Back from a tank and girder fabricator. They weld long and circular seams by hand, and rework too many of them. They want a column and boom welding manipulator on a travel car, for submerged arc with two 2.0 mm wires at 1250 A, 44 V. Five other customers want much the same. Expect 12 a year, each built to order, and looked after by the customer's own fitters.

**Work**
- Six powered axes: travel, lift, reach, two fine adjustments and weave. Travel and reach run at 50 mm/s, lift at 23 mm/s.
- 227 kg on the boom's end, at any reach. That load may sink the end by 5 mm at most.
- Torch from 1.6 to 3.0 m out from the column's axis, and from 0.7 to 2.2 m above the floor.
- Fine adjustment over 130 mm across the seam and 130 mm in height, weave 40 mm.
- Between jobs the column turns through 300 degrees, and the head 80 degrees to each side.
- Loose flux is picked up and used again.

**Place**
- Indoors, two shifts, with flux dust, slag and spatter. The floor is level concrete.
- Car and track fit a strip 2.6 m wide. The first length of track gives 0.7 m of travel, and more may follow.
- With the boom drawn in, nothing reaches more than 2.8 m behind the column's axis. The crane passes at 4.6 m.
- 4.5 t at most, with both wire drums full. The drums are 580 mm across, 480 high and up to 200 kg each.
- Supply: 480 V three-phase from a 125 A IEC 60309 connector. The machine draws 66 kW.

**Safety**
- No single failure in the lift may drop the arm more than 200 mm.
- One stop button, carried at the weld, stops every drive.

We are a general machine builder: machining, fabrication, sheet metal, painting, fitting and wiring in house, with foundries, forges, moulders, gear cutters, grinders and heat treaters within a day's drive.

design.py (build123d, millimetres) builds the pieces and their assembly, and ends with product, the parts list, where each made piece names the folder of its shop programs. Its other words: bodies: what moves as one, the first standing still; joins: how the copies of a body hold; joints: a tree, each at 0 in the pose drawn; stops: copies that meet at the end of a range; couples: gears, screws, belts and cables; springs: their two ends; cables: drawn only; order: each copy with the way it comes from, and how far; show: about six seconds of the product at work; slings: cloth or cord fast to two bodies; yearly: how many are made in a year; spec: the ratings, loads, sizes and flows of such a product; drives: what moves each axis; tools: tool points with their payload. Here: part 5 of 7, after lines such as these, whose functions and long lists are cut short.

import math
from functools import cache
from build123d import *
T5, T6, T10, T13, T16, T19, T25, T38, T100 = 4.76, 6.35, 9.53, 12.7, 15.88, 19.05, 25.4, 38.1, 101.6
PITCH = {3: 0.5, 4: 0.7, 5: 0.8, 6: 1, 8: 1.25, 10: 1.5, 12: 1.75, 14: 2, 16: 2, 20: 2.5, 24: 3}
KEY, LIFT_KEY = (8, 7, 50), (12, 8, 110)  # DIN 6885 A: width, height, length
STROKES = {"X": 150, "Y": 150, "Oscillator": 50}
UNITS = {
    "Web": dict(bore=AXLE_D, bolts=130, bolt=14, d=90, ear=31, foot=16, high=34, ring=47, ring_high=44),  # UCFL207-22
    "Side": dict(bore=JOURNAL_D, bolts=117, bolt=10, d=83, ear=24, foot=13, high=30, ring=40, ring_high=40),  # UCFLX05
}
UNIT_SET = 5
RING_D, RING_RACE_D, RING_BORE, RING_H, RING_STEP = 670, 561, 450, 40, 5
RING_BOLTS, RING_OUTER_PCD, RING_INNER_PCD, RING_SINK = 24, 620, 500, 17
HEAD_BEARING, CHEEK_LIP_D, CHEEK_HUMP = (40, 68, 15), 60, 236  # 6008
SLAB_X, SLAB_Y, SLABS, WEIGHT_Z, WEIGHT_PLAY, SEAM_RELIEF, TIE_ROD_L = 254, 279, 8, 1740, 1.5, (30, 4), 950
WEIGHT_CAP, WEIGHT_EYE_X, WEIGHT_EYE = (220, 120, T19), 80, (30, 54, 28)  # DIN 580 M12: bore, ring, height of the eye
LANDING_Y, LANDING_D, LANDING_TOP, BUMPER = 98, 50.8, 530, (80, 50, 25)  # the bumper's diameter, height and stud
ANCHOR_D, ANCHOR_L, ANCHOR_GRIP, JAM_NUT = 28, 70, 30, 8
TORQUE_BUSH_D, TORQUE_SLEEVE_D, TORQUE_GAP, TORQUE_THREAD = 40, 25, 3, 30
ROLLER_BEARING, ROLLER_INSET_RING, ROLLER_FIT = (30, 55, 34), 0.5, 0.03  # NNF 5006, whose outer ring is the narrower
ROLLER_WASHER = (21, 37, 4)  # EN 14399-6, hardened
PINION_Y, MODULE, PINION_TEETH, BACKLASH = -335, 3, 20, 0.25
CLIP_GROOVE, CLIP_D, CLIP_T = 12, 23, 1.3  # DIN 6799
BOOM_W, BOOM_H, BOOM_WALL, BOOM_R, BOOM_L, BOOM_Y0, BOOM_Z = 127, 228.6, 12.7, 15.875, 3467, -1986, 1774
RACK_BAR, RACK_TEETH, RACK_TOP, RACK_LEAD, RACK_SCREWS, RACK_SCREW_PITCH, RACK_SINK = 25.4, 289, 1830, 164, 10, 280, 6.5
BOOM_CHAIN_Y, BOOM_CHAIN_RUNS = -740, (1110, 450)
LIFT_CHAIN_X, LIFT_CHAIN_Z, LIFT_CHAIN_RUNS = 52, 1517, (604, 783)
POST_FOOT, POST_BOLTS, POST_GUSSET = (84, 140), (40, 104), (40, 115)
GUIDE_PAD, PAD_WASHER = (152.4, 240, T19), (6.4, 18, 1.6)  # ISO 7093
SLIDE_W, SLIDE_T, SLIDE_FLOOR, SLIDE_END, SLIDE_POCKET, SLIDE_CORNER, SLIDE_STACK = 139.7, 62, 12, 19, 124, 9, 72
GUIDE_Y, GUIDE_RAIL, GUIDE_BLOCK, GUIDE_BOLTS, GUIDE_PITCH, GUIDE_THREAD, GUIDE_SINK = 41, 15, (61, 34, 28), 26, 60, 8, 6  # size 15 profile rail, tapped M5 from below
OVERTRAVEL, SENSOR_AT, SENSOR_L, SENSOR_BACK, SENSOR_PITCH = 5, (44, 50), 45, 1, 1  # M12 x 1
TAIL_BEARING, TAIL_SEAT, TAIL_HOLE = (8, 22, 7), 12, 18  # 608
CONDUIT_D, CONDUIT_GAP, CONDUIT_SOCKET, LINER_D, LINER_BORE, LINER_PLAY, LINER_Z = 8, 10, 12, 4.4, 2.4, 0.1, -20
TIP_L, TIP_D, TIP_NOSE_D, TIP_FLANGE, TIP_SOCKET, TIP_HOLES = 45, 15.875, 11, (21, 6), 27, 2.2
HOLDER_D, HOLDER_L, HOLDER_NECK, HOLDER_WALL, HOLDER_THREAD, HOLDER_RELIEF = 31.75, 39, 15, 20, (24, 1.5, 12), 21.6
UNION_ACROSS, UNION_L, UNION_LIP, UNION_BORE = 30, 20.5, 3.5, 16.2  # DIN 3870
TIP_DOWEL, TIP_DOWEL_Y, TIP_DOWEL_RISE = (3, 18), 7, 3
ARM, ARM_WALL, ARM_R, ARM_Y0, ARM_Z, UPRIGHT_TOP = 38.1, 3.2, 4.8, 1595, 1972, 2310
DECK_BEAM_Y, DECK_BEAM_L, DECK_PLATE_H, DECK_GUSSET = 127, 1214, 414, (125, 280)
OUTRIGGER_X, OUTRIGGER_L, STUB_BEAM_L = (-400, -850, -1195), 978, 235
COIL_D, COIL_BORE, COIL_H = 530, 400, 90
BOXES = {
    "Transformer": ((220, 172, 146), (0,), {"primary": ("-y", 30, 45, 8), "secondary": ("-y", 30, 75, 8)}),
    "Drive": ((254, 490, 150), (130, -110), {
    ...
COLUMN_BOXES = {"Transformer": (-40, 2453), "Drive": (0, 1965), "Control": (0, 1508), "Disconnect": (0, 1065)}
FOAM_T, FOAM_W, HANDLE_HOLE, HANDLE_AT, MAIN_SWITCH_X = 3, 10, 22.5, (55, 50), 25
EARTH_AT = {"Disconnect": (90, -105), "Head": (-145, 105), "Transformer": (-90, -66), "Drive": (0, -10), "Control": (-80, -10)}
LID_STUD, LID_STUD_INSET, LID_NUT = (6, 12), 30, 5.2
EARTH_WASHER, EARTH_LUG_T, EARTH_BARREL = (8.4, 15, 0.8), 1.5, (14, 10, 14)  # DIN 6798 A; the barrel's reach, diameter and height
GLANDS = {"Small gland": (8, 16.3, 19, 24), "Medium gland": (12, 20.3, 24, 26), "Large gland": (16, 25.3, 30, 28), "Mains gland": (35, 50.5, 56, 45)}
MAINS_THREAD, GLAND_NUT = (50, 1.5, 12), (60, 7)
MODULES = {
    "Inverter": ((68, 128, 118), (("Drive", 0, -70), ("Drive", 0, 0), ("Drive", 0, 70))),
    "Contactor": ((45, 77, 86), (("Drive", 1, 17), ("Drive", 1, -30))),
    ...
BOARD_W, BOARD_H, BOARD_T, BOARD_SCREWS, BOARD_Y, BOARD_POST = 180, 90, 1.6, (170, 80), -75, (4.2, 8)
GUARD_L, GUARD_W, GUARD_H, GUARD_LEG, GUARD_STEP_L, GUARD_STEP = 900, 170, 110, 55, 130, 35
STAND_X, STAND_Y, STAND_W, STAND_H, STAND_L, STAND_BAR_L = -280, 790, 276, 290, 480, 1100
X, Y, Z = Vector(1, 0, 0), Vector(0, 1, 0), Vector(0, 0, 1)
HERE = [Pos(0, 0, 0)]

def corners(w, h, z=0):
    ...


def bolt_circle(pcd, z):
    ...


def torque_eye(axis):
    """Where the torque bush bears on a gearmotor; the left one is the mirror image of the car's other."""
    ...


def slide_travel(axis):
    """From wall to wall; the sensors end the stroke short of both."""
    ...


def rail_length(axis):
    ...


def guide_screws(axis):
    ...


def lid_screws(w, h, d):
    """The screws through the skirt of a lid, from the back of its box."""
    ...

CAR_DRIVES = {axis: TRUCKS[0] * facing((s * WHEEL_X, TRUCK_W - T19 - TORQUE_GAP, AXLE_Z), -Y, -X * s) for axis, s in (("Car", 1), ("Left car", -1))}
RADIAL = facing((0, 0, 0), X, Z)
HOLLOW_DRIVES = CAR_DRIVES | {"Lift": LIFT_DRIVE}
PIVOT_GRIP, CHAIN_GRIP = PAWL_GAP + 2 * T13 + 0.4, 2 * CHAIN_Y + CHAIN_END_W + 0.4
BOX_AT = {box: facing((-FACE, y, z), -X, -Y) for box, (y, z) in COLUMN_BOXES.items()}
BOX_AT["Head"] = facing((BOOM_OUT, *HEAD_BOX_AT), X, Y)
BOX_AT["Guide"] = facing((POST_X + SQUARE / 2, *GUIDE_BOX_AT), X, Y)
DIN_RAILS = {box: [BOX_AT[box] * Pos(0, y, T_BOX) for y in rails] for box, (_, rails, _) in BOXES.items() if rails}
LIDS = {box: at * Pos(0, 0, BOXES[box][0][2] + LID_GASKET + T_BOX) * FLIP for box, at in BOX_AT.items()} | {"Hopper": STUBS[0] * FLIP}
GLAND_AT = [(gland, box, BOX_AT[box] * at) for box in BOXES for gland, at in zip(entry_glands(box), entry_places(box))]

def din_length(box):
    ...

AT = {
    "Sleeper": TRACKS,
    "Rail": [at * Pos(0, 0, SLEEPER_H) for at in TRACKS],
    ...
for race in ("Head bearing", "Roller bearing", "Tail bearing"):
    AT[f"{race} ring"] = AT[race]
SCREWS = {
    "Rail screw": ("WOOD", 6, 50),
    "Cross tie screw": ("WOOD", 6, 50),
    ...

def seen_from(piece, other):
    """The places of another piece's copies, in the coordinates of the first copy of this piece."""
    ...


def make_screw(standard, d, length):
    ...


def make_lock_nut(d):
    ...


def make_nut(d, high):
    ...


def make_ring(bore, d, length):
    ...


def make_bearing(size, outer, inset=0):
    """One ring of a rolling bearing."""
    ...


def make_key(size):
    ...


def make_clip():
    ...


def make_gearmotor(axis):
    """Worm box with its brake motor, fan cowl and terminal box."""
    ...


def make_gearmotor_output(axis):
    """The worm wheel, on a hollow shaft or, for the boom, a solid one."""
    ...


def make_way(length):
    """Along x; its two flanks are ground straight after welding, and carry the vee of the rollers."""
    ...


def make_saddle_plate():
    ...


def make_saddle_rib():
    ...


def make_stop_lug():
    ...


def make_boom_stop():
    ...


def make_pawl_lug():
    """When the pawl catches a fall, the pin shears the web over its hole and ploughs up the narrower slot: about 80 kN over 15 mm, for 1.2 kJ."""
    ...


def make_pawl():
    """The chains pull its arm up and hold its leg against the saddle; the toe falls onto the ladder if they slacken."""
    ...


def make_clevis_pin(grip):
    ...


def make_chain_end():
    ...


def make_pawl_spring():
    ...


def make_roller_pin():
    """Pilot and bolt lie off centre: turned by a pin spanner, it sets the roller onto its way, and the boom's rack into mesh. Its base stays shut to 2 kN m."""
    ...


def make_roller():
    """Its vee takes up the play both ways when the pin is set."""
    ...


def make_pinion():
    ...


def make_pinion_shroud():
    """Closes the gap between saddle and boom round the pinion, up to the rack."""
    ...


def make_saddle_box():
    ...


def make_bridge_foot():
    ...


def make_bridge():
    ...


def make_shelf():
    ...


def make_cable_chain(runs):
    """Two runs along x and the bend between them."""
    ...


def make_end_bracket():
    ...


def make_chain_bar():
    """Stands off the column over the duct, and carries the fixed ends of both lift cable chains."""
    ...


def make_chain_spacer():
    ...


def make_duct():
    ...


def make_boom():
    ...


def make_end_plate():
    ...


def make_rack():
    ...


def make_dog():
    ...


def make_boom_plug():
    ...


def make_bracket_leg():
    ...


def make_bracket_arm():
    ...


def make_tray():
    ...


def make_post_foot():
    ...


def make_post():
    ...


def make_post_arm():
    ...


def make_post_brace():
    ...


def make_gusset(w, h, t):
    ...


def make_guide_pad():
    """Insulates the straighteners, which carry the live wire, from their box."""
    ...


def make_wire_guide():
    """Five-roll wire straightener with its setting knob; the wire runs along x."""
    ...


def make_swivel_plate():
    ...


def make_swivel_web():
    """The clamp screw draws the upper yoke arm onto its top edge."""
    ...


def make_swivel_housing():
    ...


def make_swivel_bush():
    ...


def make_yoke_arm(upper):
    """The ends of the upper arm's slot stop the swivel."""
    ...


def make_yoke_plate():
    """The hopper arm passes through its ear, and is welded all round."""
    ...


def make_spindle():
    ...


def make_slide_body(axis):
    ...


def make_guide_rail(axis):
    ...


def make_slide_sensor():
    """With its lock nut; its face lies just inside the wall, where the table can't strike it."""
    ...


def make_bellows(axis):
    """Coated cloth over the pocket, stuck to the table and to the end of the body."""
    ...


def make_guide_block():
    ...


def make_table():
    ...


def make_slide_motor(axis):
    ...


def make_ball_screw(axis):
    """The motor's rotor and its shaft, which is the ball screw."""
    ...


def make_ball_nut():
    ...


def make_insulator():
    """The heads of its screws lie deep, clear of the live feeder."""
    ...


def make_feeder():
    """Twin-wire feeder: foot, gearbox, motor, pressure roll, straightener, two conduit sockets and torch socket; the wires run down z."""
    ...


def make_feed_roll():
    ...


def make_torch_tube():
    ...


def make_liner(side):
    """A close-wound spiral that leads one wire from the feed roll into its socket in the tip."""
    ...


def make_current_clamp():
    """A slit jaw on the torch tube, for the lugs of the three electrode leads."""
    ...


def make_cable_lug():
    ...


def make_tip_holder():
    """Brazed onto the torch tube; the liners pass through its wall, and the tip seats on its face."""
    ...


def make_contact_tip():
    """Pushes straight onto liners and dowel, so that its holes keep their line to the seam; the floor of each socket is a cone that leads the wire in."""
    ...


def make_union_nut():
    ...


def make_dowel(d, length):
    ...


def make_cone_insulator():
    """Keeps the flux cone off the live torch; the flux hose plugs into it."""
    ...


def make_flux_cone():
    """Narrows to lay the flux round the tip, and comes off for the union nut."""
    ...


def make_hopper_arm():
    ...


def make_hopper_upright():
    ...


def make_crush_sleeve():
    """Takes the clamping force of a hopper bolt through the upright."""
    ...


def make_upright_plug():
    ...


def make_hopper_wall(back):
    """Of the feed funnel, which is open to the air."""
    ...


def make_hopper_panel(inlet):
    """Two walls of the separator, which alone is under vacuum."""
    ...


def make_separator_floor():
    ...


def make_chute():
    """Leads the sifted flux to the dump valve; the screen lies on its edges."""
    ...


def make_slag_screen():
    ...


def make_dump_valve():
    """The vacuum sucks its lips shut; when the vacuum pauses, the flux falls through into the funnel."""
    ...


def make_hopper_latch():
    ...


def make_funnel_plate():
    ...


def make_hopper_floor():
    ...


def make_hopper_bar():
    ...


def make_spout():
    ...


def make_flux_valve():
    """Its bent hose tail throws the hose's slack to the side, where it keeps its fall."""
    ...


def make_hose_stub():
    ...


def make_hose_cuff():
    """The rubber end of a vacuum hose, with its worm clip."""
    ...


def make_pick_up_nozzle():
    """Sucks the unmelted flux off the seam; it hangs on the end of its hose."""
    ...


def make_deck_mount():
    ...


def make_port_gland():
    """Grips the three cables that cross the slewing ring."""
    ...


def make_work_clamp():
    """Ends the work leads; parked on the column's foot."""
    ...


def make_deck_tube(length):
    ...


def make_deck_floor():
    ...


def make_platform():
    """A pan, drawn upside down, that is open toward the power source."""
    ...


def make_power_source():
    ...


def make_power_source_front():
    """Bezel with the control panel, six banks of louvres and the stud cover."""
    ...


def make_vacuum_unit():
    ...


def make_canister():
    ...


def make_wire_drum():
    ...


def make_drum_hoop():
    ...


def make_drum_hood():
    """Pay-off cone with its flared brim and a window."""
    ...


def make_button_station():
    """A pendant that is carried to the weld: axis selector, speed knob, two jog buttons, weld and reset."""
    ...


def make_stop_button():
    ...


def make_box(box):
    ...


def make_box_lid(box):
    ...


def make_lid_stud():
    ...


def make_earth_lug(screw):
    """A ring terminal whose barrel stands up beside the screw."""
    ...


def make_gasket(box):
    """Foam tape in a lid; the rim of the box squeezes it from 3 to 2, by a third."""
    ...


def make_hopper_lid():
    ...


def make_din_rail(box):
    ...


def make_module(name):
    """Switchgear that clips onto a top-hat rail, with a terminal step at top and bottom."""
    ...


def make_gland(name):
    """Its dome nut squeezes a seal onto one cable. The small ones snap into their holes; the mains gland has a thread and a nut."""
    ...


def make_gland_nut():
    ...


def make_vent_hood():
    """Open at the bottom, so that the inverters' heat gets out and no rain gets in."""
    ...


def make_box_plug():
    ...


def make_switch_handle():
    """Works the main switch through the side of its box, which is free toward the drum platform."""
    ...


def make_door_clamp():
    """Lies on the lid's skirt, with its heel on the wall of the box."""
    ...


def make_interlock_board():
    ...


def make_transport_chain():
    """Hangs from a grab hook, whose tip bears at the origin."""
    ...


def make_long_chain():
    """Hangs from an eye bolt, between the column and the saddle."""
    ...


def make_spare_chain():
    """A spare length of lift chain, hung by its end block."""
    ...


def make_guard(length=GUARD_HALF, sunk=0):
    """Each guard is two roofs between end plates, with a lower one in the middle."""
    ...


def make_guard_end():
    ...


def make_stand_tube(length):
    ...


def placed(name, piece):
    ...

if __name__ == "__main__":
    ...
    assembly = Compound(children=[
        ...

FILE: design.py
        *placed("Saddle plate", make_saddle_plate()),  # Saddle plate
        *placed("Saddle rib", make_saddle_rib()),  # Saddle rib
        *placed("Stop lug", make_stop_lug()),  # Stop lug
        *placed("Boom stop", make_boom_stop()),  # Boom stop
        *placed("Pawl lug", make_pawl_lug()),  # Pawl lug
        *placed("Pawl", make_pawl()),  # Pawl
        *placed("Pivot pin", make_clevis_pin(PIVOT_GRIP)),  # Pivot pin
        *placed("Chain pin", make_clevis_pin(CHAIN_GRIP)),  # Chain pin
        *placed("Pin clip", make_clip()),  # Pin clip
        *placed("Chain end", make_chain_end()),  # Chain end
        *placed("Pawl spring", make_pawl_spring()),  # Pawl spring
        *placed("Roller pin", make_roller_pin()),  # Roller pin
        *placed("Roller", make_roller()),  # Roller
        *placed("Roller bearing", make_bearing(ROLLER_BEARING, outer=True, inset=ROLLER_INSET_RING)),  # Roller bearing
        *placed("Roller washer", make_ring(*ROLLER_WASHER)),  # Roller washer
        *placed("Roller bolt", make_screw(*SCREWS["Roller bolt"])),  # Roller bolt
        *placed("Pinion shroud", make_pinion_shroud()),  # Pinion shroud
        *placed("Shroud screw", make_screw(*SCREWS["Shroud screw"])),  # Shroud screw
        *placed("Boom gearmotor", make_gearmotor("Boom")),  # Boom gearmotor
        *placed("Boom output", make_gearmotor_output("Boom")),  # Boom output
        *placed("Boom motor bolt", make_screw(*SCREWS["Boom motor bolt"])),  # Boom motor bolt
        *placed("Pinion", make_pinion()),  # Pinion
        *placed("Pinion key", make_key(KEY)),  # Pinion key
        *placed("Pinion set screw", make_screw(*SCREWS["Pinion set screw"])),  # Pinion set screw
        *placed("Saddle box", make_saddle_box()),  # Saddle box
        *placed("Saddle box screw", make_screw(*SCREWS["Saddle box screw"])),  # Saddle box screw
        *placed("Bridge foot", make_bridge_foot()),  # Bridge foot
        *placed("Bridge bolt", make_screw(*SCREWS["Bridge bolt"])),  # Bridge bolt
        *placed("Bridge", make_bridge()),  # Bridge
        *placed("Shelf", make_shelf()),  # Shelf
        *placed("Boom cable chain", make_cable_chain(BOOM_CHAIN_RUNS)),  # Boom cable chain
        *placed("Lift cable chain", make_cable_chain(LIFT_CHAIN_RUNS)),  # Lift cable chain
        *placed("Cable chain screw", make_screw(*SCREWS["Cable chain screw"])),  # Cable chain screw
        *placed("End bracket", make_end_bracket()),  # End bracket
        *placed("End bracket screw", make_screw(*SCREWS["End bracket screw"])),  # End bracket screw
        *placed("End bracket nut", make_lock_nut(6)),  # End bracket nut
        *placed("Chain bar", make_chain_bar()),  # Chain bar
        *placed("Chain spacer", make_chain_spacer()),  # Chain spacer
        *placed("Chain bar screw", make_screw(*SCREWS["Chain bar screw"])),  # Chain bar screw
        *placed("Duct", make_duct()),  # Duct
        *placed("Duct screw", make_screw(*SCREWS["Duct screw"])),  # Duct screw
        *placed("Boom", make_boom()),  # Boom
        *placed("Boom way", make_way(BOOM_L)),  # Boom way
        *placed("End plate", make_end_plate()),  # End plate
        *placed("Tail bolt", make_screw(*SCREWS["Tail bolt"])),  # Tail bolt
        *placed("Rack", make_rack()),  # Rack
        *placed("Rack screw", make_screw(*SCREWS["Rack screw"])),  # Rack screw
        *placed("Dog", make_dog()),  # Dog
        *placed("Dog screw", make_screw(*SCREWS["Dog screw"])),  # Dog screw
        *placed("Boom plug", make_boom_plug()),  # Boom plug
        *placed("Bracket leg", make_bracket_leg()),  # Bracket leg
        *placed("Bracket arm", make_bracket_arm()),  # Bracket arm
        *placed("Bracket bolt", make_screw(*SCREWS["Bracket bolt"])),  # Bracket bolt
        *placed("Tray", make_tray()),  # Tray
        *placed("Tray screw", make_screw(*SCREWS["Tray screw"])),  # Tray screw
        *placed("Post foot", make_post_foot()),  # Post foot
        *placed("Post bolt", make_screw(*SCREWS["Post bolt"])),  # Post bolt
        *placed("Post", make_post()),  # Post
        *placed("Post arm", make_post_arm()),  # Post arm
        *placed("Post brace", make_post_brace()),  # Post brace
        *placed("Post gusset", make_gusset(*POST_GUSSET, T6)),  # Post gusset
        *placed("Guide pad", make_guide_pad()),  # Guide pad
        *placed("Wire guide", make_wire_guide()),  # Wire guide
        *placed("Wire guide screw", make_screw(*SCREWS["Wire guide screw"])),  # Wire guide screw
        *placed("Swivel plate", make_swivel_plate()),  # Swivel plate
        *placed("Swivel bolt", make_screw(*SCREWS["Swivel bolt"])),  # Swivel bolt
        *placed("Swivel web", make_swivel_web()),  # Swivel web
        *placed("Swivel housing", make_swivel_housing()),  # Swivel housing
        *placed("Swivel bush", make_swivel_bush()),  # Swivel bush
        *placed("Swivel clamp", make_screw(*SCREWS["Swivel clamp"])),  # Swivel clamp
        *placed("Upper yoke arm", make_yoke_arm(True)),  # Upper yoke arm
        *placed("Lower yoke arm", make_yoke_arm(False)),  # Lower yoke arm
        *placed("Yoke plate", make_yoke_plate()),  # Yoke plate
        *placed("Spindle", make_spindle()),  # Spindle
        *placed("Spindle screw", make_screw(*SCREWS["Spindle screw"])),  # Spindle screw
        *placed("Slide body", make_slide_body("X")),  # Slide body
        *placed("Oscillator body", make_slide_body("Oscillator")),  # Oscillator body
        *placed("Slide rail", make_guide_rail("X")),  # Slide rail
        *placed("Oscillator rail", make_guide_rail("Oscillator")),  # Oscillator rail
        *placed("Slide block", make_guide_block()),  # Slide block
        *placed("Oscillator block", make_guide_block()),  # Oscillator block
        *placed("Guide rail screw", make_screw(*SCREWS["Guide rail screw"])),  # Guide rail screw
        *placed("Slide sensor", make_slide_sensor()),  # Slide sensor
        *placed("Slide bellows", make_bellows("X")),  # Slide bellows
        *placed("Oscillator bellows", make_bellows("Oscillator")),  # Oscillator bellows
        *placed("Table", make_table()),  # Table
        *placed("Table screw", make_screw(*SCREWS["Table screw"])),  # Table screw
        *placed("Stack screw", make_screw(*SCREWS["Stack screw"])),  # Stack screw
        *placed("Nut set screw", make_screw(*SCREWS["Nut set screw"])),  # Nut set screw
        *placed("Motor screw", make_screw(*SCREWS["Motor screw"])),  # Motor screw
        *placed("Tail bearing", make_bearing(TAIL_BEARING, outer=True)),  # Tail bearing
        *placed("X motor", make_slide_motor("X")),  # X motor
        *placed("X screw", make_ball_screw("X")),  # X screw
        *placed("Y motor", make_slide_motor("Y")),  # Y motor
        *placed("Y screw", make_ball_screw("Y")),  # Y screw
        *placed("Oscillator motor", make_slide_motor("Oscillator")),  # Oscillator motor
        *placed("Oscillator screw", make_ball_screw("Oscillator")),  # Oscillator screw
        *placed("X nut", make_ball_nut()),  # X nut
        *placed("Y nut", make_ball_nut()),  # Y nut
        *placed("Oscillator nut", make_ball_nut()),  # Oscillator nut
        *placed("Insulator", make_insulator()),  # Insulator
        *placed("Feeder", make_feeder()),  # Feeder
        *placed("Feed roll", make_feed_roll()),  # Feed roll
        *placed("Feeder screw", make_screw(*SCREWS["Feeder screw"])),  # Feeder screw
        *placed("Torch tube", make_torch_tube()),  # Torch tube
        *placed("Torch set screw", make_screw(*SCREWS["Torch set screw"])),  # Torch set screw
        *placed("Current clamp", make_current_clamp()),  # Current clamp
        *placed("Pinch screw", make_screw(*SCREWS["Pinch screw"])),  # Pinch screw
        *placed("Cable lug", make_cable_lug()),  # Cable lug
        *placed("Lug screw", make_screw(*SCREWS["Lug screw"])),  # Lug screw
        *placed("Contact tip", make_contact_tip()),  # Contact tip
        *placed("Tip holder", make_tip_holder()),  # Tip holder
        *placed("Tip dowel", make_dowel(*TIP_DOWEL)),  # Tip dowel
        *placed("Outer liner", make_liner(-1)),  # Outer liner
        *placed("Inner liner", make_liner(1)),  # Inner liner
        *placed("Union nut", make_union_nut()),  # Union nut
        *placed("Cone insulator", make_cone_insulator()),  # Cone insulator
        *placed("Insulator set screw", make_screw(*SCREWS["Insulator set screw"])),  # Insulator set screw
        *placed("Flux cone", make_flux_cone()),  # Flux cone
        *placed("Cone set screw", make_screw(*SCREWS["Cone set screw"])),  # Cone set screw
        *placed("Hopper arm", make_hopper_arm()),  # Hopper arm
        *placed("Hopper upright", make_hopper_upright()),  # Hopper upright
        *placed("Upright plug", make_upright_plug()),  # Upright plug
        *placed("Hopper back", make_hopper_wall(True)),  # Hopper back
        *placed("Hopper side", make_hopper_wall(False)),  # Hopper side
        *placed("Hopper panel", make_hopper_panel(False)),  # Hopper panel
        *placed("Inlet panel", make_hopper_panel(True)),  # Inlet panel
        *placed("Separator floor", make_separator_floor()),  # Separator floor
        *placed("Chute", make_chute()),  # Chute
        *placed("Slag screen", make_slag_screen()),  # Slag screen
        *placed("Dump valve", make_dump_valve()),  # Dump valve
        *placed("Hopper latch", make_hopper_latch()),  # Hopper latch
        *placed("Hopper screw", make_screw(*SCREWS["Hopper screw"])),  # Hopper screw
        *placed("Funnel plate", make_funnel_plate()),  # Funnel plate
        *placed("Hopper floor", make_hopper_floor()),  # Hopper floor
        *placed("Hopper bar", make_hopper_bar()),  # Hopper bar
        *placed("Hopper bolt", make_screw(*SCREWS["Hopper bolt"])),  # Hopper bolt
        *placed("Crush sleeve", make_crush_sleeve()),  # Crush sleeve
        *placed("Spout", make_spout()),  # Spout
        *placed("Flux valve", make_flux_valve()),  # Flux valve
        *placed("Hose stub", make_hose_stub()),  # Hose stub
        *placed("Hose cuff", make_hose_cuff()),  # Hose cuff
        *placed("Pick-up nozzle", make_pick_up_nozzle()),  # Pick-up nozzle
        *placed("Deck mount", make_deck_mount()),  # Deck mount
        *placed("Deck bolt", make_screw(*SCREWS["Deck bolt"])),  # Deck bolt
        *placed("Port gland", make_port_gland()),  # Port gland
        *placed("Work clamp", make_work_clamp()),  # Work clamp
        *placed("Deck beam", make_deck_tube(DECK_BEAM_L)),  # Deck beam
        *placed("Deck gusset", make_gusset(*DECK_GUSSET, T13)),  # Deck gusset
        *placed("Outrigger", make_deck_tube(OUTRIGGER_L)),  # Outrigger
        *placed("Stub beam", make_deck_tube(STUB_BEAM_L)),  # Stub beam
        *placed("Deck floor", make_deck_floor()),  # Deck floor
        *placed("Platform", make_platform()),  # Platform
        *placed("Power source", make_power_source()),  # Power source
        *placed("Power source front", make_power_source_front()),  # Power source front
        *placed("Vacuum unit", make_vacuum_unit()),  # Vacuum unit
        *placed("Canister", make_canister()),  # Canister
        *placed("Unit bolt", make_screw(*SCREWS["Unit bolt"])),  # Unit bolt
        *placed("Unit nut", make_lock_nut(10)),  # Unit nut
        *placed("Wire drum", make_wire_drum()),  # Wire drum
        *placed("Drum hoop", make_drum_hoop()),  # Drum hoop
        *placed("Wire coil", make_ring(COIL_BORE, COIL_D, COIL_H)),  # Wire coil
        *placed("Drum hood", make_drum_hood()),  # Drum hood
        *placed("Button station", make_button_station()),  # Button station
        *placed("Stop button", make_stop_button()),  # Stop button
        *placed("Transformer box", make_box("Transformer")),  # Transformer box
        *placed("Drive box", make_box("Drive")),  # Drive box
        *placed("Control box", make_box("Control")),  # Control box
        *placed("Disconnect box", make_box("Disconnect")),  # Disconnect box
        *placed("Head box", make_box("Head")),  # Head box
        *placed("Guide box", make_box("Guide")),  # Guide box
        *placed("Transformer lid", make_box_lid("Transformer")),  # Transformer lid
        *placed("Drive lid", make_box_lid("Drive")),  # Drive lid
        *placed("Control lid", make_box_lid("Control")),  # Control lid
        *placed("Disconnect lid", make_box_lid("Disconnect")),  # Disconnect lid
        *placed("Head lid", make_box_lid("Head")),  # Head lid
        *placed("Guide lid", make_box_lid("Guide")),  # Guide lid
        *placed("Hopper lid", make_hopper_lid()),  # Hopper lid
        *placed("Transformer gasket", make_gasket("Transformer")),  # Transformer gasket
        *placed("Drive gasket", make_gasket("Drive")),  # Drive gasket
        *placed("Control gasket", make_gasket("Control")),  # Control gasket
        *placed("Disconnect gasket", make_gasket("Disconnect")),  # Disconnect gasket
        *placed("Head gasket", make_gasket("Head")),  # Head gasket
        *placed("Guide gasket", make_gasket("Guide")),  # Guide gasket
        *placed("Hopper gasket", make_gasket("Hopper")),  # Hopper gasket
        *placed("Switch handle", make_switch_handle()),  # Switch handle
        *placed("Earth washer", make_ring(*EARTH_WASHER)),  # Earth washer
        *placed("Earth lug", make_earth_lug(8)),  # Earth lug
        *placed("Lid stud", make_lid_stud()),  # Lid stud
        *placed("Lid lug", make_earth_lug(LID_STUD[0])),  # Lid lug
        *placed("Lid nut", make_nut(LID_STUD[0], LID_NUT)),  # Lid nut
        *placed("Earth screw", make_screw(*SCREWS["Earth screw"])),  # Earth screw
        *placed("Transformer rail", make_din_rail("Transformer")),  # Transformer rail
        *placed("Drive rail", make_din_rail("Drive")),  # Drive rail
        *placed("Control rail", make_din_rail("Control")),  # Control rail
        *placed("Disconnect rail", make_din_rail("Disconnect")),  # Disconnect rail
        *placed("Head rail", make_din_rail("Head")),  # Head rail
        *placed("Box screw", make_screw(*SCREWS["Box screw"])),  # Box screw
        *placed("Pad washer", make_ring(*PAD_WASHER)),  # Pad washer
        *placed("Guide box screw", make_screw(*SCREWS["Guide box screw"])),  # Guide box screw
        *placed("Door clamp", make_door_clamp()),  # Door clamp
        *placed("Vent hood", make_vent_hood()),  # Vent hood
        *placed("Box plug", make_box_plug()),  # Box plug
        *placed("Lid screw", make_screw(*SCREWS["Lid screw"])),  # Lid screw
        *placed("Small gland", make_gland("Small gland")),  # Small gland
        *placed("Medium gland", make_gland("Medium gland")),  # Medium gland
        *placed("Large gland", make_gland("Large gland")),  # Large gland
        *placed("Mains gland", make_gland("Mains gland")),  # Mains gland
        *placed("Gland nut", make_gland_nut()),  # Gland nut
        *placed("Inverter", make_module("Inverter")),  # Inverter
        *placed("Contactor", make_module("Contactor")),  # Contactor
        *placed("Breaker", make_module("Breaker")),  # Breaker
        *placed("Terminal strip", make_module("Terminal strip")),  # Terminal strip
        *placed("Transformer", make_module("Transformer")),  # Transformer
        *placed("Control supply", make_module("Control supply")),  # Control supply
        *placed("Safety relay", make_module("Safety relay")),  # Safety relay
        *placed("Controller", make_module("Controller")),  # Controller
        *placed("Weld controller", make_module("Weld controller")),  # Weld controller

        *placed("Main switch", make_module("Main switch")),  # Main switch
        *placed("Head supply", make_module("Head supply")),  # Head supply
        *placed("Slide driver", make_module("Slide driver")),  # Slide driver
        *placed("Feed driver", make_module("Feed driver")),  # Feed driver
        *placed("Interlock board", make_interlock_board()),  # Interlock board
        *placed("Board post", make_ring(3, *BOARD_POST)),  # Board post
        *placed("Board screw", make_screw(*SCREWS["Board screw"])),  # Board screw
        *placed("Transport chain", make_transport_chain()),  # Transport chain
        *placed("Long chain", make_long_chain()),  # Long chain
        *placed("Spare chain", make_spare_chain()),  # Spare chain
        *placed("Spare chain screw", make_screw(*SCREWS["Spare chain screw"])),  # Spare chain screw
        *placed("Guard", make_guard()),  # Guard
        *placed("Guard end", make_guard_end()),  # Guard end
        *placed("Guard step", make_guard(GUARD_STEP_L, GUARD_STEP)),  # Guard step
        *placed("Stand runner", make_stand_tube(STAND_L)),  # Stand runner
        *placed("Stand leg", make_stand_tube(STAND_H - 2 * ARM)),  # Stand leg
        *placed("Stand top", make_stand_tube(STAND_W)),  # Stand top
        *placed("Stand bar", make_stand_tube(STAND_BAR_L)),  # Stand bar
        *placed("Head bearing ring", make_bearing(HEAD_BEARING, outer=False)),  # Head bearing ring
        *placed("Roller bearing ring", make_bearing(ROLLER_BEARING, outer=False)),  # Roller bearing ring
        *placed("Tail bearing ring", make_bearing(TAIL_BEARING, outer=False)),  # Tail bearing ring
    ])


# ---------------------------------------------------------------- product

BLUE, YELLOW, BLACK, GREY, DARK, BEIGE = "#1f7fc4 paint", "#e0b020 paint", "black paint", "#a4a9ab paint", "#474d54 paint", "#b8b29c paint"
BARE, RUSTY = "steel", "#7d5a48 steel"
S235, S355, SHEET, C45 = "mild steel S235", "structural steel S355", "steel DC01", "steel C45"

# Made pieces by material and finish
MADE = {
    ("oak", "oak"): ["Sleeper"],
    (S355, BLUE): [
        "Truck side", "Truck web", "Truck back", "Truck top", "Truck floor", "Diaphragm", "Bay rib", "Striker", "Inlet beam", "Side beam", "Cross beam", "Ring seat", "Cable pan", "Corner gusset",
        "Floor plate", "Tread plate", "Slew stop", "Column foot", "Column", "Way pad", "Ladder block", "Landing post", "Head plate", "Motor mount", "Cheek",
        "Saddle plate", "Saddle rib", "Stop lug", "Boom stop", "Pawl lug", "Boom", "End plate", "Swivel plate", "Swivel web", "Swivel housing",
        "Upper yoke arm", "Lower yoke arm", "Yoke plate", "Deck mount", "Deck beam", "Deck gusset", "Outrigger", "Stub beam", "Deck floor"],
    (S235, BLUE): ["Truck cap", "Hatch cover", "Platform", "Guard", "Guard end", "Guard step"],
    ("wear steel 450 HB", RUSTY): ["Column way", "Boom way"],
    (S355, RUSTY): ["Lower stop", "Upper stop"],
    (S355, BARE): ["Dog"],
    (S355, YELLOW): ["Lock post"],
    (S235, BLACK): [
        "Cross tie", "Buffer", "Weight slab", "Weight cap", "Pinion shroud", "Chain bar", "Chain spacer", "Bridge foot", "Bridge", "Shelf", "Bracket leg", "Bracket arm", "Post foot", "Post", "Post arm", "Post brace", "Post gusset",
        "Stand runner", "Stand leg", "Stand top", "Stand bar"],
    (S235, DARK): ["Hopper arm", "Hopper upright", "Hopper floor", "Hopper bar", "Spout", "Hose stub", "Crush sleeve", "Separator floor"],
    (SHEET, DARK): ["Hopper back", "Hopper side", "Hopper panel", "Inlet panel", "Chute", "Funnel plate", "Hopper lid", "Guide box", "Guide lid"],
    (SHEET, BLACK): ["Duct"],
    (SHEET, GREY): [f"{box} {part}" for box in BOXES if box != "Guide" for part in ("box", "lid")],
    ("galvanised steel DX51D", "zinc steel"): ["Tray", "Slag screen"],
    (C45, BARE): ["Rail", "Idler shaft", "Spindle"],
    ("alloy steel 42CrMo4", BARE): ["Flanged wheel", "Plain wheel", "Drive axle", "Idler axle", "Drive shaft", "Roller pin", "Roller", "Pinion", "Pivot pin", "Chain pin"],
    ("wear steel 450 HB", BARE): ["Pawl"],
    ("spring steel", BARE): ["Pawl spring"],
    ("acetal (POM)", "white plastic"): ["Weight guide"],
    ("aluminium 6061-T6", "aluminium"): ["Slide body", "Oscillator body", "Table"],
    ("phenolic laminate", "#8a5a2b plastic"): ["Insulator", "Guide pad", "Cone insulator"],
    ("copper", "copper"): ["Torch tube", "Tip holder", "Contact tip", "Current clamp"],
    ("brass C360", "brass"): ["Flux cone"],
    ("FR4", "green plastic"): ["Interlock board"],
}


def thread(d, at, z0, z1, male=False, pitch=None):
    return {"male": male, "d": d, "pitch": pitch or PITCH[d], "from": list((at * Pos(0, 0, z0)).position), "to": list((at * Pos(0, 0, z1)).position)}


def bought(name, finish=None, material=None, grams=None, threads=(), **more):
    keys = {"bought": name, "finish": finish, "material": material, "grams": grams, "threads": list(threads), **more}
    return {key: value for key, value in keys.items() if value}


MOTOR_NAMES = {
    "Car": "worm gear motor with brake and encoder 480 V 0.18 kW, 280:1, hollow shaft 1-3/8 in",
    "Left car": "worm gear motor with brake 480 V 0.18 kW, 280:1, hollow shaft 1-3/8 in, left hand",
    "Lift": "worm gear motor with brake and encoder 480 V 0.55 kW, 380:1, hollow shaft 40",
    "Boom": "worm gear motor with brake and encoder 480 V 0.25 kW, 110:1, flange, shaft 25",
}
MOTOR_GRAMS = {"Car": (15000, 1500), "Left car": (15000, 1500), "Lift": (29000, 3000), "Boom": (17000, 1200)}
ACTUATORS = {axis: f"closed-loop stepper NEMA 23 48 V 100 W{' with brake' * (axis == 'Y')}, ball screw 12 x 4, stroke {slide_travel(axis)}" for axis in STROKES}
SLIDE_KINDS = {"Slide": "X", "Oscillator": "Oscillator"}
GUIDE_NAMES = {axis: f"profile rail guide size 15, tapped from below, {rail_length(axis)} long" for axis in SLIDE_KINDS.values()}
MODULE_NAMES = {
    "Inverter": ("inverter 480 V 0.75 kW with brake relay, encoder input, bus and two direction permits", 900),
    "Contactor": ("safety contactor 480 V 18 A, four poles and mirror contact, coil 24 V", 450),
    "Breaker": ("circuit breaker 3-pole 480 V 16 A", 380),
    "Terminal strip": ("terminal strip with earth terminals, 16 x 4 mm2 in two tiers", 120),
    "Transformer": ("control transformer 480 V to 115 V 750 VA, fused", 9000),
    "Control supply": ("power supply 115 V to 24 V 5 A", 650),
    "Safety relay": ("safety relay 24 V, two channels, monitored reset and feedback loop", 200),
    "Controller": ("programmable controller 24 V 10 W, 16 inputs, 2 analogue inputs, 8 outputs, Ethernet and drive bus", 400),
    "Weld controller": ("weld and motion controller 48 V 10 W, three step outputs, 8 inputs, arc voltage input, 24 V output, bus", 450),
    "Main switch": ("moulded-case circuit breaker and disconnect 3-pole 480 V 125 A", 2200),
    "Head supply": ("power supply 115 V to 48 V 10 A", 1300),
    "Slide driver": ("closed-loop stepper driver 48 V 5.6 A with brake output", 300),
    "Feed driver": ("wire feed drive 32 V 8 A with tachometer and valve output", 600),
}
UNIT_NAMES = {"Web": ("flange bearing UCFL207-22, bore 1-3/8 in", 950, 300), "Side": ("flange bearing UCFLX05, bore 25", 750, 250)}
SLEWING_RING = "crossed roller slewing ring 450 x 670 x 45, sealed"
FEEDER_NAME, SOURCE_NAME = "twin wire feeder, gear motor 32 V 200 W with tachometer", "DC welding power source 480 V, 1250 A at 44 V"
VACUUM_NAME, DRUM_NAME = "flux recovery vacuum 480 V 2.2 kW with filter canister and starter", "fibre wire drum 580 x 480"
STATION_NAME = "pendant 24 V: axis selector, speed knob, two jog buttons, weld, reset and two-channel emergency stop"
BEARING_NAMES = {"Head": ("ball bearing 6008-2RS", 120, 70), "Roller": ("roller bearing NNF 5006-2LS", 210, 130), "Tail": ("ball bearing 608-2RS", 8, 4)}

BOUGHT = {
    **{name: bought(f"{standard} {'M' * (standard[:3] == 'ISO')}{d}x{length}") for name, (standard, d, length) in SCREWS.items()},
    **{name: bought("parallel key DIN 6885 A {}x{}x{}".format(*key), BARE, "steel", grams) for name, key, grams in (("Axle key", KEY, 21), ("Shaft key", LIFT_KEY, 81), ("Pinion key", KEY, 21))},
    **{f"{axis} gearmotor": bought(name, GREY, "aluminium", MOTOR_GRAMS[axis][0], [thread(16, torque_eye(axis), 0, TORQUE_THREAD)] if axis in HOLLOW_DRIVES else []) for axis, name in MOTOR_NAMES.items()},
    **{f"{axis} output": bought(name, BARE, "steel", MOTOR_GRAMS[axis][1]) for axis, name in MOTOR_NAMES.items()},
    **{f"{race} bearing": bought(name, BARE, "steel", outer) for race, (name, outer, _) in BEARING_NAMES.items()},
    **{f"{race} bearing ring": bought(name, BARE, "steel", inner) for race, (name, _, inner) in BEARING_NAMES.items()},
    **{f"{axis} motor": bought(name, BLACK, "steel", 1900 if axis == "Y" else 1100) for axis, name in ACTUATORS.items()},
    **{f"{axis} screw": bought(name, BARE, "steel", 480) for axis, name in ACTUATORS.items()},
    **{f"{axis} nut": bought(name, BARE, "steel", 100) for axis, name in ACTUATORS.items()},
    **{f"{slide} rail": bought(GUIDE_NAMES[axis], BARE, "steel", 1.4 * rail_length(axis), [thread(5, Pos(x, 0), 0, GUIDE_THREAD) for x in guide_screws(axis)]) for slide, axis in SLIDE_KINDS.items()},
    **{f"{slide} bellows": bought(f"flat way bellows {SLIDE_W:.0f} wide, stroke {slide_travel(axis)}, spatter-proof coated cloth", "black rubber", "cloth", 30) for slide, axis in SLIDE_KINDS.items()},
    **{f"{slide} block": bought(GUIDE_NAMES[axis], BARE, "steel", 180, [thread(4, at, GUIDE_BLOCK[2], GUIDE_BLOCK[2] - 6) for at in corners(GUIDE_BOLTS, GUIDE_BOLTS)])
       for slide, axis in SLIDE_KINDS.items()},
    **{f"{box} rail": bought(f"top-hat rail EN 60715 35 x 7.5, {din_length(box)} long", "zinc steel", "steel", 0.33 * din_length(box)) for box in DIN_RAILS},
    **{name: bought(label, "light grey plastic", "PC", grams) for name, (label, grams) in MODULE_NAMES.items()},
    **{f"{unit} bearing": bought(name, DARK, "cast iron", housing) for unit, (name, housing, _) in UNIT_NAMES.items()},
    **{f"{unit} bearing ring": bought(name, BARE, "steel", ring, [thread(8, Pos(0, 0, UNITS[unit]["ring_high"] - UNIT_SET) * RADIAL, UNITS[unit]["bore"] / 2, UNITS[unit]["ring"] / 2)])
       for unit, (name, _, ring) in UNIT_NAMES.items()},
    "Limit switch": bought("inductive limit switch 24 V, make and break outputs, 40 x 40 x 118, range 20", BEIGE, "PBT", 250),
    "Slide sensor": bought("inductive sensor M12 x 1, 24 V, range 6 on all metals, with lock nut", "chrome", "brass", 30, [thread(12, HERE[0], 0, SENSOR_BACK - SLIDE_END, True, SENSOR_PITCH)]),
    "Torque bush": bought("rubber-metal torque bush 16 x 40 x 25", "blackened steel", "steel", 110),
    "Bumper": bought("polyurethane crane buffer 80 x 50 with M12 stud", "#d8b040 plastic", "TPU", 260, [thread(12, HERE[0], 0, -BUMPER[2], male=True)]),
    "Weight eye": bought("lifting eye bolt DIN 580 M12", "zinc steel", "steel", 170, [thread(12, HERE[0], 0, 1 - WEIGHT_CAP[2], male=True)]),
    "Jam nut": bought("ISO4035 M16"),
    "Mains inlet": bought("recessed mains inlet 480 V 125 A, 3-pole and earth", "#b03020 plastic", "PA6", 1200),
    "Outer race": bought(SLEWING_RING, YELLOW, "steel", 29000),
    "Inner race": bought(SLEWING_RING, BARE, "steel", 28000, [thread(16, at, RING_H, 0) for at in bolt_circle(RING_INNER_PCD, 0)]),
    "Twin sprocket": bought("double single sprocket ANSI 80, 12 teeth, hardened, bore 40 with keyway", BARE, "steel", 2900),
    "Tie rod": bought(f"ROD M16x{TIE_ROD_L}"),
    "Tie nut": bought("ISO7040 M16"),
    "Unit nut": bought("ISO7040 M10"),
    "End bracket nut": bought("ISO7040 M6"),
    "End bracket": bought("end bracket for cable chain 95 x 50", BLACK, "steel", 300),
    "Chain anchor": bought("chain anchor M16 for ANSI 80", BARE, "steel", 270, [thread(16, HERE[0], 0, ANCHOR_GRIP + 5)]),
    "Chain end": bought("chain end block for ANSI 80, eye 17", BARE, "steel", 320),
    "Pin clip": bought(f"DIN6799 {CLIP_GROOVE}"),
    "Roller washer": bought("hardened washer EN 14399-6 for M20", "blackened steel", "steel", 20),
    "Pad washer": bought("large washer ISO 7093 for M6", "zinc steel", "steel", 3),
    "Earth washer": bought("serrated lock washer DIN 6798 A for M8", "zinc steel", "steel", 1),
    "Earth lug": bought("earth lug, ring terminal for M8, angled", "copper", "copper", 12),
    "Saddle box": bought("junction box 136 x 110 x 65 with terminals, IP65", BEIGE, "aluminium", 700),
    "Boom cable chain": bought("cable chain 95 x 50, bend radius 140, 2.0 m", "black plastic", "PA6", 3600),
    "Lift cable chain": bought("cable chain 95 x 50, bend radius 140, 1.8 m", "black plastic", "PA6", 3300),
    "Rack": bought(f"rack module {MODULE}, 1 x 1 in, {RACK_TEETH} teeth, drilled", RUSTY, "steel", 11900),
    "Boom plug": bought("blanking plug for a 50 hole", "black rubber", "rubber", 60),
    "Wire guide": bought("five-roll wire straightener for 2 to 4 mm wire", BARE, "steel", 1400),
    "Swivel bush": bought("flanged bush 20 x 25 x 32, sintered bronze", "bronze", "bronze", 60),
    "Swivel clamp": bought("hexagon flange screw DIN 6921 M12 x 35, class 10.9", "zinc steel", "steel", 52, [thread(12, HERE[0], 0, -SCREWS["Swivel clamp"][2], male=True)]),
    "Cable lug": bought("copper cable lug 150 mm2 for M12", "copper", "copper", 130),
    "Tip dowel": bought("ISO2338 {}x{}".format(*TIP_DOWEL)),
    "Union nut": bought("union nut DIN 3870 M24 x 1.5", "brass", "brass", 50, [thread(24, HERE[0], TIP_FLANGE[1] + UNION_LIP - UNION_L, TIP_FLANGE[1] - 2, pitch=HOLDER_THREAD[1])]),
    **{f"{side} liner": bought(f"spiral wire liner {LINER_BORE} x {LINER_D}, cut to length for the {side.lower()} wire", BARE, "steel", 30, flexible=True) for side in ("Outer", "Inner")},
    "Work clamp": bought("work clamp 1500 A for three leads and a sense lead", "brass", "brass", 1900),
    "Hose cuff": bought("hose cuff with worm clip for 1-1/4 in pipe", "black rubber", "rubber", 45),
    "Port gland": bought("split cable gland insert for a 70 hole, three cables", "black rubber", "rubber", 130),
    "Switch handle": bought("snap-in side handle for the disconnect, lockable, with shaft", "red plastic", "PA6", 110),
    **{f"{box} gasket": bought(f"self-adhesive EPDM foam tape {FOAM_W} x {FOAM_T}", "black rubber", "foam", 6) for box in LIDS},
    "Feeder": bought(FEEDER_NAME, "#7f8f86 paint", "aluminium", 7500, [thread(8, at, -8, 0) for at in seen_from("Feeder", "Torch set screw")]),
    "Feed roll": bought(FEEDER_NAME, BARE, "steel", 350),
    "Upright plug": bought("tube plug 1-1/2 in square", "black rubber", "rubber", 15),
    "Dump valve": bought("duckbill dump valve 2-1/2 in with flange", "black rubber", "rubber NR", 60),
    "Hopper latch": bought("weld-on toggle latch with keeper, 80 long", "zinc steel", "steel", 60),
    "Flux valve": bought("flux valve, solenoid 24 V 12 W, M24", BARE, "brass", 650, [thread(24, HERE[0], 0, -14, male=True)]),
    "Pick-up nozzle": bought("flux pick-up nozzle for 32 mm hose", "chrome", "steel", 600),
    "Power source": bought(SOURCE_NAME, "#1a62a8 paint", "steel", 280000),
    "Power source front": bought(SOURCE_NAME, "#3a3c40 paint", "steel", 12000),
    "Vacuum unit": bought(VACUUM_NAME, GREY, "steel", 75000),
    "Canister": bought(VACUUM_NAME, GREY, "steel", 14000),
    "Wire drum": bought(DRUM_NAME, "#96602c paint", "card", 5000),
    "Drum hoop": bought(DRUM_NAME, "zinc steel", "steel", 700),
    "Wire coil": bought("welding wire 2.0, what is left in the drum", "copper", "steel", 40000, prop=True),
    "Drum hood": bought("pay-off hood for a 580 drum", "#d8ccb0 plastic", "HDPE", 1200),
    "Button station": bought(STATION_NAME, GREY, "steel", 1800),
    "Stop button": bought(STATION_NAME, "red plastic", "PA6", 60),
    **{name: bought(f"snap-in cable gland M{hole:.0f}, IP68, for a cable of {d}", "#6d7275 plastic", "PA6", d) for name, (d, hole, _, _) in GLANDS.items() if name != "Mains gland"},
    "Mains gland": bought("cable gland M50 x 1.5, IP68, for a cable of 35", "#6d7275 plastic", "PA6", 90, [thread(50, HERE[0], 0, -MAINS_THREAD[2], True, MAINS_THREAD[1])]),
    "Gland nut": bought("lock nut M50 x 1.5", "#6d7275 plastic", "PA6", 12, [thread(50, HERE[0], 0, GLAND_NUT[1], pitch=MAINS_THREAD[1])]),
    "Lid stud": bought("STUD M{}x{}".format(*LID_STUD)),
    "Lid lug": bought("earth lug, ring terminal for M6, angled", "copper", "copper", 12),
    "Lid nut": bought(f"ISO4032 M{LID_STUD[0]}"),
    "Vent hood": bought("snap-in vent hood with filter for a 76 hole", "#a4a9ab plastic", "ABS", 140),
    "Box plug": bought("snap-in blanking plug for a 22 hole", "#a4a9ab plastic", "PA6", 3),
    "Door clamp": bought("enclosure door clamp, 70 long", GREY, "steel", 28),
    "Board post": bought("STANDOFF M3x8"),
    "Transport chain": bought("round-link chain 7 mm with grab hook, 1.3 m", "#5c574e paint", "steel", 1700),
    "Long chain": bought("round-link chain 7 mm with M12 eye bolt, 3.1 m", "#5c574e paint", "steel", 3500, [thread(12, HERE[0], 0, 18, male=True)]),
    "Spare chain": bought("roller chain ANSI 80 with end block, 1 m", "blackened steel", "steel", 2700),
}

# Threads by which made pieces screw together
PLANNED = {
    "Tip holder": [thread(24, HERE[0], 0, -HOLDER_THREAD[2], True, HOLDER_THREAD[1])],
}


def folder(name):
    return name.lower().replace(" ", "_")


def copies(*names):
    """All copies of these pieces; a name with a number is that copy alone."""
    return [copy for name in names for copy in ([f"{name}-{k + 1}" for k in range(len(AT[name]))] if name in AT else [name])]


def some(name, *numbers):
    return [f"{name}-{k}" for k in numbers]


def place(copy):
    name, number = copy.rsplit("-", 1)
    return AT[name][int(number) - 1]


def vector(v):
    return [round(c, 4) + 0 for c in Vector(v)]


def point(at, x=0, y=0, z=0):
    return vector((at * Pos(x, y, z)).position)


def way(at, direction=Z):
    return vector((at * Pos(direction)).position - at.position)


def joined(how, piece, other, onto=None):
    """Joins each copy of a piece to the copy of the other that stands in the same turn, or to those numbered in onto."""
    firsts, seconds = copies(piece), copies(other)
    onto = onto or [k * len(seconds) // len(firsts) + 1 for k in range(len(firsts))]
    return [[first, seconds[k - 1], how] for first, k in zip(firsts, onto)]


def welds(other, *pieces):
    return [join for piece in pieces for join in joined("weld", piece, other)]


def box_parts(box):
    return [f"{box} box", f"{box} lid", f"{box} gasket", *[f"{box} rail"] * (box in DIN_RAILS)]


def belonging(name, owners):
    """The copies of a piece that all boxes share, by box."""
    return {box: [f"{name}-{k + 1}" for k, owner in enumerate(owners) if owner == box] for box in dict.fromkeys(owners)}


BOX_SCREWS = belonging("Box screw", [box for box, places in DIN_RAILS.items() for _ in 2 * places])
LID_SCREWS = belonging("Lid screw", [box for box in BOX_AT for _ in lid_screws(*BOXES[box][0])] + 2 * ["Hopper"])
GLANDS_OF = {box: [copy for name in GLANDS for copy in belonging(name, [owner for gland, owner, _ in GLAND_AT if gland == name]).get(box, [])] for box in BOXES}
EARTHING = {box: [f"{part}-{k + 1}" for part in ("Earth washer", "Earth lug", "Earth screw", "Lid stud", "Lid lug", "Lid nut")] for k, box in enumerate([*EARTH_AT, "Car"])}
SWITCHGEAR = {box: [f"{name}-{k + 1}" for name, (_, places) in MODULES.items() for k, at in enumerate(places) if at[0] == box] for box in BOXES}
BOX_COPIES = {box: copies(*box_parts(box)) + BOX_SCREWS.get(box, []) + LID_SCREWS[box] + GLANDS_OF[box] + SWITCHGEAR[box] + EARTHING.get(box, []) for box in BOXES}
SLIDE_BODY = {"X": "Slide body-1", "Y": "Slide body-2", "Oscillator": "Oscillator body-1"}
SLIDE_RAILS = {"X": some("Slide rail", 1, 2), "Y": some("Slide rail", 3, 4), "Oscillator": copies("Oscillator rail")}
SLIDE_BLOCKS = {axis: [rail.replace("rail", "block") for rail in rails] for axis, rails in SLIDE_RAILS.items()}
SLIDE_BELLOWS = {axis: [rail.replace("rail", "bellows") for rail in rails] for axis, rails in SLIDE_RAILS.items()}
RAIL_SCREWS_OF = belonging("Guide rail screw", [axis for axis in STROKES for _ in 2 * guide_screws(axis)])
STAGE = {axis: k + 1 for k, axis in enumerate(STROKES)}
SLIDE_ON = dict(zip(STROKES, ("head", "X table", "Y table")))


def share(name, k, each):
    """The k-th lot of so many copies."""
    return some(name, *range((k - 1) * each + 1, k * each + 1))


def slide_fixed(axis):
    k = STAGE[axis]
    return [SLIDE_BODY[axis], *SLIDE_RAILS[axis], *RAIL_SCREWS_OF[axis], f"{axis} motor-1", f"Tail bearing-{k}", *share("Motor screw", k, 4), *share("Stack screw", k, 4),
            *share("Slide sensor", k, 2), *SLIDE_BELLOWS[axis]]


def slide_moving(axis):
    k = STAGE[axis]
    return [f"Table-{k}", *SLIDE_BLOCKS[axis], *share("Table screw", k, 8), f"{axis} nut-1", f"Nut set screw-{k}"]


WHEEL_COPIES, AXLE_COPIES = copies("Flanged wheel", "Plain wheel"), copies("Drive axle", "Idler axle")
DRIVEN = dict(enumerate(CAR_DRIVES, 1))
CAR_FRAME = ["Truck side", "Truck web", "Truck back", "Truck top", "Truck floor", "Diaphragm", "Bay rib", "Striker", "Inlet beam", "Side beam", "Cross beam", "Ring seat", "Cable pan", "Corner gusset", "Floor plate", "Tread plate", "Slew stop"]
DECK_FRAME = ["Deck mount", "Deck beam", "Deck gusset", "Outrigger", "Stub beam", "Deck floor", "Platform"]
POST_FRAME = ["Post foot", "Post", "Post arm", "Post brace", "Post gusset"]
HOPPER_SHELL = ["Hopper back", "Hopper side", "Funnel plate", "Hopper floor", "Hopper bar", "Spout", "Separator floor", "Hopper panel", "Inlet panel", "Chute"]
STAND_FRAME = ["Stand runner", "Stand leg", "Stand top", "Stand bar"]

BODIES = {
    "track": copies("Sleeper", "Rail", "Rail screw", "Cross tie", "Cross tie screw", "Buffer"),
    "car": copies(*CAR_FRAME, "Truck cap", "Cap screw", "Web bearing", "Web bearing bolt", "Side bearing", "Side bearing bolt", *EARTHING["Car"][:3], "Car gearmotor", "Left car gearmotor", "Mains inlet", "Inlet screw", "Outer race", "Outer race bolt")
    + share("Limit switch", 1, 2) + share("Switch screw", 1, 4) + share("Torque bush", 1, 2) + share("Torque bolt", 1, 2),
    **{f"wheel {k}": [WHEEL_COPIES[k - 1], AXLE_COPIES[k - 1], f"Axle key-{k}", f"Wheel set screw-{k}", f"Web bearing ring-{k}", f"Side bearing ring-{k}",
                      *some("Bearing set screw", k, k + 4), *([f"{DRIVEN[k]} output-1", f"Axle key-{k + 4}"] if k in DRIVEN else [])] for k in range(1, 5)},
    "column": copies("Inner race", "Inner race bolt", "Column foot", "Lock post", "Column", "Way pad", "Column way", "Ladder block", "Lower stop", "Upper stop", "Upper stop screw",
                     "Head plate", "Head screw", "Motor mount", "Cheek", "Cheek screw", "Head bearing", "Lift gearmotor", "Torque bush-3", "Torque bolt-3", "Duct", "Duct screw", *DECK_FRAME, "Deck bolt",
                     "Landing post", "Bumper", "Hatch cover", "Hatch screw", "Port gland", "Work clamp", "Unit nut", "Switch handle", "Gland nut",
                     "Power source", "Power source front", "Vacuum unit", "Canister", "Unit bolt", "Wire drum", "Drum hoop", "Wire coil", "Drum hood", "Button station", "Stop button",
                     "Vent hood", "Box plug", "Door clamp", "Interlock board", "Board post", "Board screw", "Long chain", "Spare chain", "Spare chain screw", "Chain bar", "Chain spacer", "Chain bar screw")
    + share("End bracket", 2, 2) + share("End bracket screw", 2, 4) + [copy for box in COLUMN_BOXES for copy in BOX_COPIES[box]],
    "lock": copies("Lock screw"),
    "drive shaft": ["Drive shaft-1", "Twin sprocket-1", "Lift output-1", *some("Shaft key", 1, 3), *share("Head bearing ring", 1, 2)],
    "idler shaft": ["Idler shaft-1", "Twin sprocket-2", "Shaft key-2", *share("Head bearing ring", 2, 2)],
    "counterweight": copies("Weight slab", "Weight guide", "Weight cap", "Weight eye", "Tie rod", "Tie nut", "Jam nut", "Chain anchor"),
    "saddle": copies("Saddle plate", "Saddle rib", "Stop lug", "Boom stop", "Pawl lug", "Pivot pin", "Pin clip-1", "Pawl spring", "Roller pin", "Roller bearing ring", "Roller washer", "Roller bolt",
                     "Pinion shroud", "Shroud screw",
                     "Boom gearmotor", "Boom motor bolt", "Saddle box", "Saddle box screw", "Bridge foot", "Bridge bolt", "Bridge", "Shelf", "Boom cable chain", "Lift cable chain", "Cable chain screw")
    + some("Limit switch", 3, 4, 5, 6) + share("Switch screw", 2, 4) + share("Switch screw", 3, 4),
    "pawl": copies("Pawl", "Chain pin", "Pin clip-2"),
    **{f"chain end {k}": [f"Chain end-{k}"] for k in (1, 2)},
    **{f"roller {k}": [f"Roller-{k}", f"Roller bearing-{k}"] for k in range(1, 9)},
    "pinion": copies("Pinion", "Pinion key", "Pinion set screw", "Boom output"),
    "boom": copies("Boom", "Boom way", "End plate", "Tail bolt", "Rack", "Rack screw", "Dog", "Dog screw", "Boom plug", "Bracket leg", "Bracket arm", "Bracket bolt", "Tray", "Tray screw", *POST_FRAME, "Post bolt",
                   "Guide pad", "Pad washer", "Wire guide", "Wire guide screw", "Guide box screw", "Swivel plate", "Swivel bolt", "Swivel web", "Swivel housing", "Swivel bush", "End bracket nut")
    + share("End bracket", 1, 2) + share("End bracket screw", 1, 4) + BOX_COPIES["Head"] + BOX_COPIES["Guide"],
    "clamp": copies("Swivel clamp"),
    "head": copies("Upper yoke arm", "Lower yoke arm", "Yoke plate", "Spindle", "Spindle screw", "Hopper arm", "Hopper upright", "Upright plug", *HOPPER_SHELL, "Hopper bolt",
                   "Crush sleeve", "Slag screen", "Dump valve", "Hopper latch", "Hopper screw", "Flux valve", "Hopper lid", "Hopper gasket", "Hose stub", "Hose cuff", "Pick-up nozzle") + LID_SCREWS["Hopper"] + slide_fixed("X"),
    "X table": slide_moving("X") + slide_fixed("Y"),
    "Y table": slide_moving("Y") + slide_fixed("Oscillator"),
    "Oscillator table": slide_moving("Oscillator") + share("Stack screw", 4, 4)
    + copies("Insulator", "Feeder", "Feeder screw", "Torch tube", "Torch set screw", "Current clamp", "Pinch screw", "Cable lug", "Lug screw",
             "Tip holder", "Tip dowel", "Outer liner", "Inner liner", "Contact tip", "Union nut", "Cone insulator", "Insulator set screw", "Flux cone", "Cone set screw"),
    **{f"{axis} screw": [f"{axis} screw-1", f"Tail bearing ring-{k}"] for axis, k in STAGE.items()},
    "feed roll": copies("Feed roll"),
    "transport chain": copies("Transport chain"),
    **{f"guard {k}": share("Guard", k, 2) + share("Guard end", k, 4) + [f"Guard step-{k}"] for k in (1, 2)},
    "stand": copies(*STAND_FRAME),
}

JOINS = [
    *welds("Cross tie", "Buffer"),
    *welds("Truck top", "Truck side", "Truck web", "Truck back"),
    *welds("Truck side", "Diaphragm"), *welds("Truck web", "Diaphragm"),
    *welds("Truck web", "Truck floor", "Bay rib"), *welds("Truck back", "Truck floor", "Bay rib"), *welds("Truck floor", "Bay rib"), *welds("Truck top", "Bay rib"), *welds("Truck back-1", "Striker"),
    *[[back, beam, "weld"] for back in copies("Truck back") for beam in copies("Inlet beam", "Side beam")],
    *[[cross, other, "weld"] for cross in copies("Cross beam") for other in copies("Inlet beam", "Side beam", "Ring seat")],
    *welds("Inlet beam", "Ring seat", "Floor plate", "Tread plate"), *welds("Side beam", "Ring seat", "Floor plate", "Tread plate"),
    *joined("weld", "Corner gusset", "Truck back", (1, 1, 2, 2)), *[[gusset, f"Truck top-{k}", "weld"] for gusset, k in zip(share("Corner gusset", 2, 4), (1, 1, 2, 2))],
    *welds("Ring seat", "Slew stop"), *joined("weld", "Cross beam", "Cable pan"),
    *welds("Column foot", "Lock post", "Landing post", "Column"),
    *welds("Column", "Way pad", "Ladder block", "Lower stop"), *welds("Way pad", "Column way"),
    *welds("Head plate", "Motor mount"),
    *welds("Saddle plate", "Saddle rib", "Stop lug", "Boom stop", "Pawl lug"),
    *welds("Bridge", "Bridge foot", "Shelf"),
    *welds("Boom", "Boom way", "End plate"), *welds("Bracket leg", "Bracket arm"),
    *welds("Post", "Post foot", "Post arm", "Post brace", "Post gusset"), *welds("Post arm", "Post brace"), *welds("Post foot", "Post gusset"),
    *welds("Swivel web", "Swivel plate", "Swivel housing"),
    *welds("Yoke plate", "Upper yoke arm", "Lower yoke arm", "Hopper arm"), *welds("Hopper arm", "Hopper upright"), *welds("Hopper upright", "Crush sleeve"),
    *welds("Hopper back", "Hopper side", "Funnel plate-1", "Hopper floor", "Hopper bar", "Hopper latch"),
    *welds("Hopper side", "Funnel plate-2", "Hopper floor"), *welds("Hopper floor", "Spout"), *welds("Hopper lid", "Hose stub-1"),
    *welds("Separator floor", "Hopper panel", "Inlet panel", "Chute"), *welds("Inlet panel", "Hopper panel", "Hose stub-2", "Hopper latch"),
    *welds("Deck mount", "Deck beam", "Deck gusset"), *welds("Deck beam", "Deck gusset"), *welds("Deck beam-1", "Outrigger"), *welds("Deck beam-2", "Stub beam"),
    *welds("Deck floor", "Deck beam", "Outrigger", "Stub beam"), *welds("Platform", "Outrigger"),
    *welds("Stand runner", "Stand leg"), *welds("Stand top", "Stand leg"), *welds("Stand bar", "Stand runner"),
    *welds("Guard", "Guard end"), *joined("weld", "Guard step", "Guard end", (2, 6)), *joined("weld", "Guard step", "Guard end", (3, 7)),
    *joined("press", "Head bearing ring", "Drive shaft", (1, 1)), *[[ring, "Idler shaft-1", "press"] for ring in share("Head bearing ring", 2, 2)],
    *joined("crimp", "Drum hoop", "Wire drum"),
    *joined("press", "Roller bearing", "Roller"), *joined("press", "Roller bearing ring", "Roller pin"),
    *joined("press", "Swivel bush", "Swivel housing"),
    *[[bush, holder, "press"] for bush, holder in zip(copies("Torque bush"), ("Truck back-1", "Truck back-1", "Motor mount-1"))],
    *[[bellows, end, "glue"] for axis, k in STAGE.items() for bellows in SLIDE_BELLOWS[axis] for end in (SLIDE_BODY[axis], f"Table-{k}")],
    *joined("clamp", "Current clamp", "Torch tube"), *joined("braze", "Tip holder", "Torch tube"), *joined("press", "Tip dowel", "Tip holder"), *joined("clamp", "Hose cuff", "Hose stub"),
    *[[f"{box} gasket-1", f"{box} lid-1", "glue"] for box in LIDS], *joined("snap", "Switch handle", "Disconnect box"),
    *[[f"Lid stud-{k + 1}", f"{box} lid-1", "press"] for k, box in enumerate(EARTH_AT)],
    *[[f"Tail bearing-{k}", SLIDE_BODY[axis], "press"] for axis, k in STAGE.items()],
    *[[f"Tail bearing ring-{k}", f"{axis} screw-1", "press"] for axis, k in STAGE.items()],
    ["Pin clip-1", "Pivot pin-1", "snap"], ["Pin clip-2", "Chain pin-1", "snap"],
    *joined("press", "Port gland", "Deck mount"), *joined("press", "Boom plug", "Boom"),
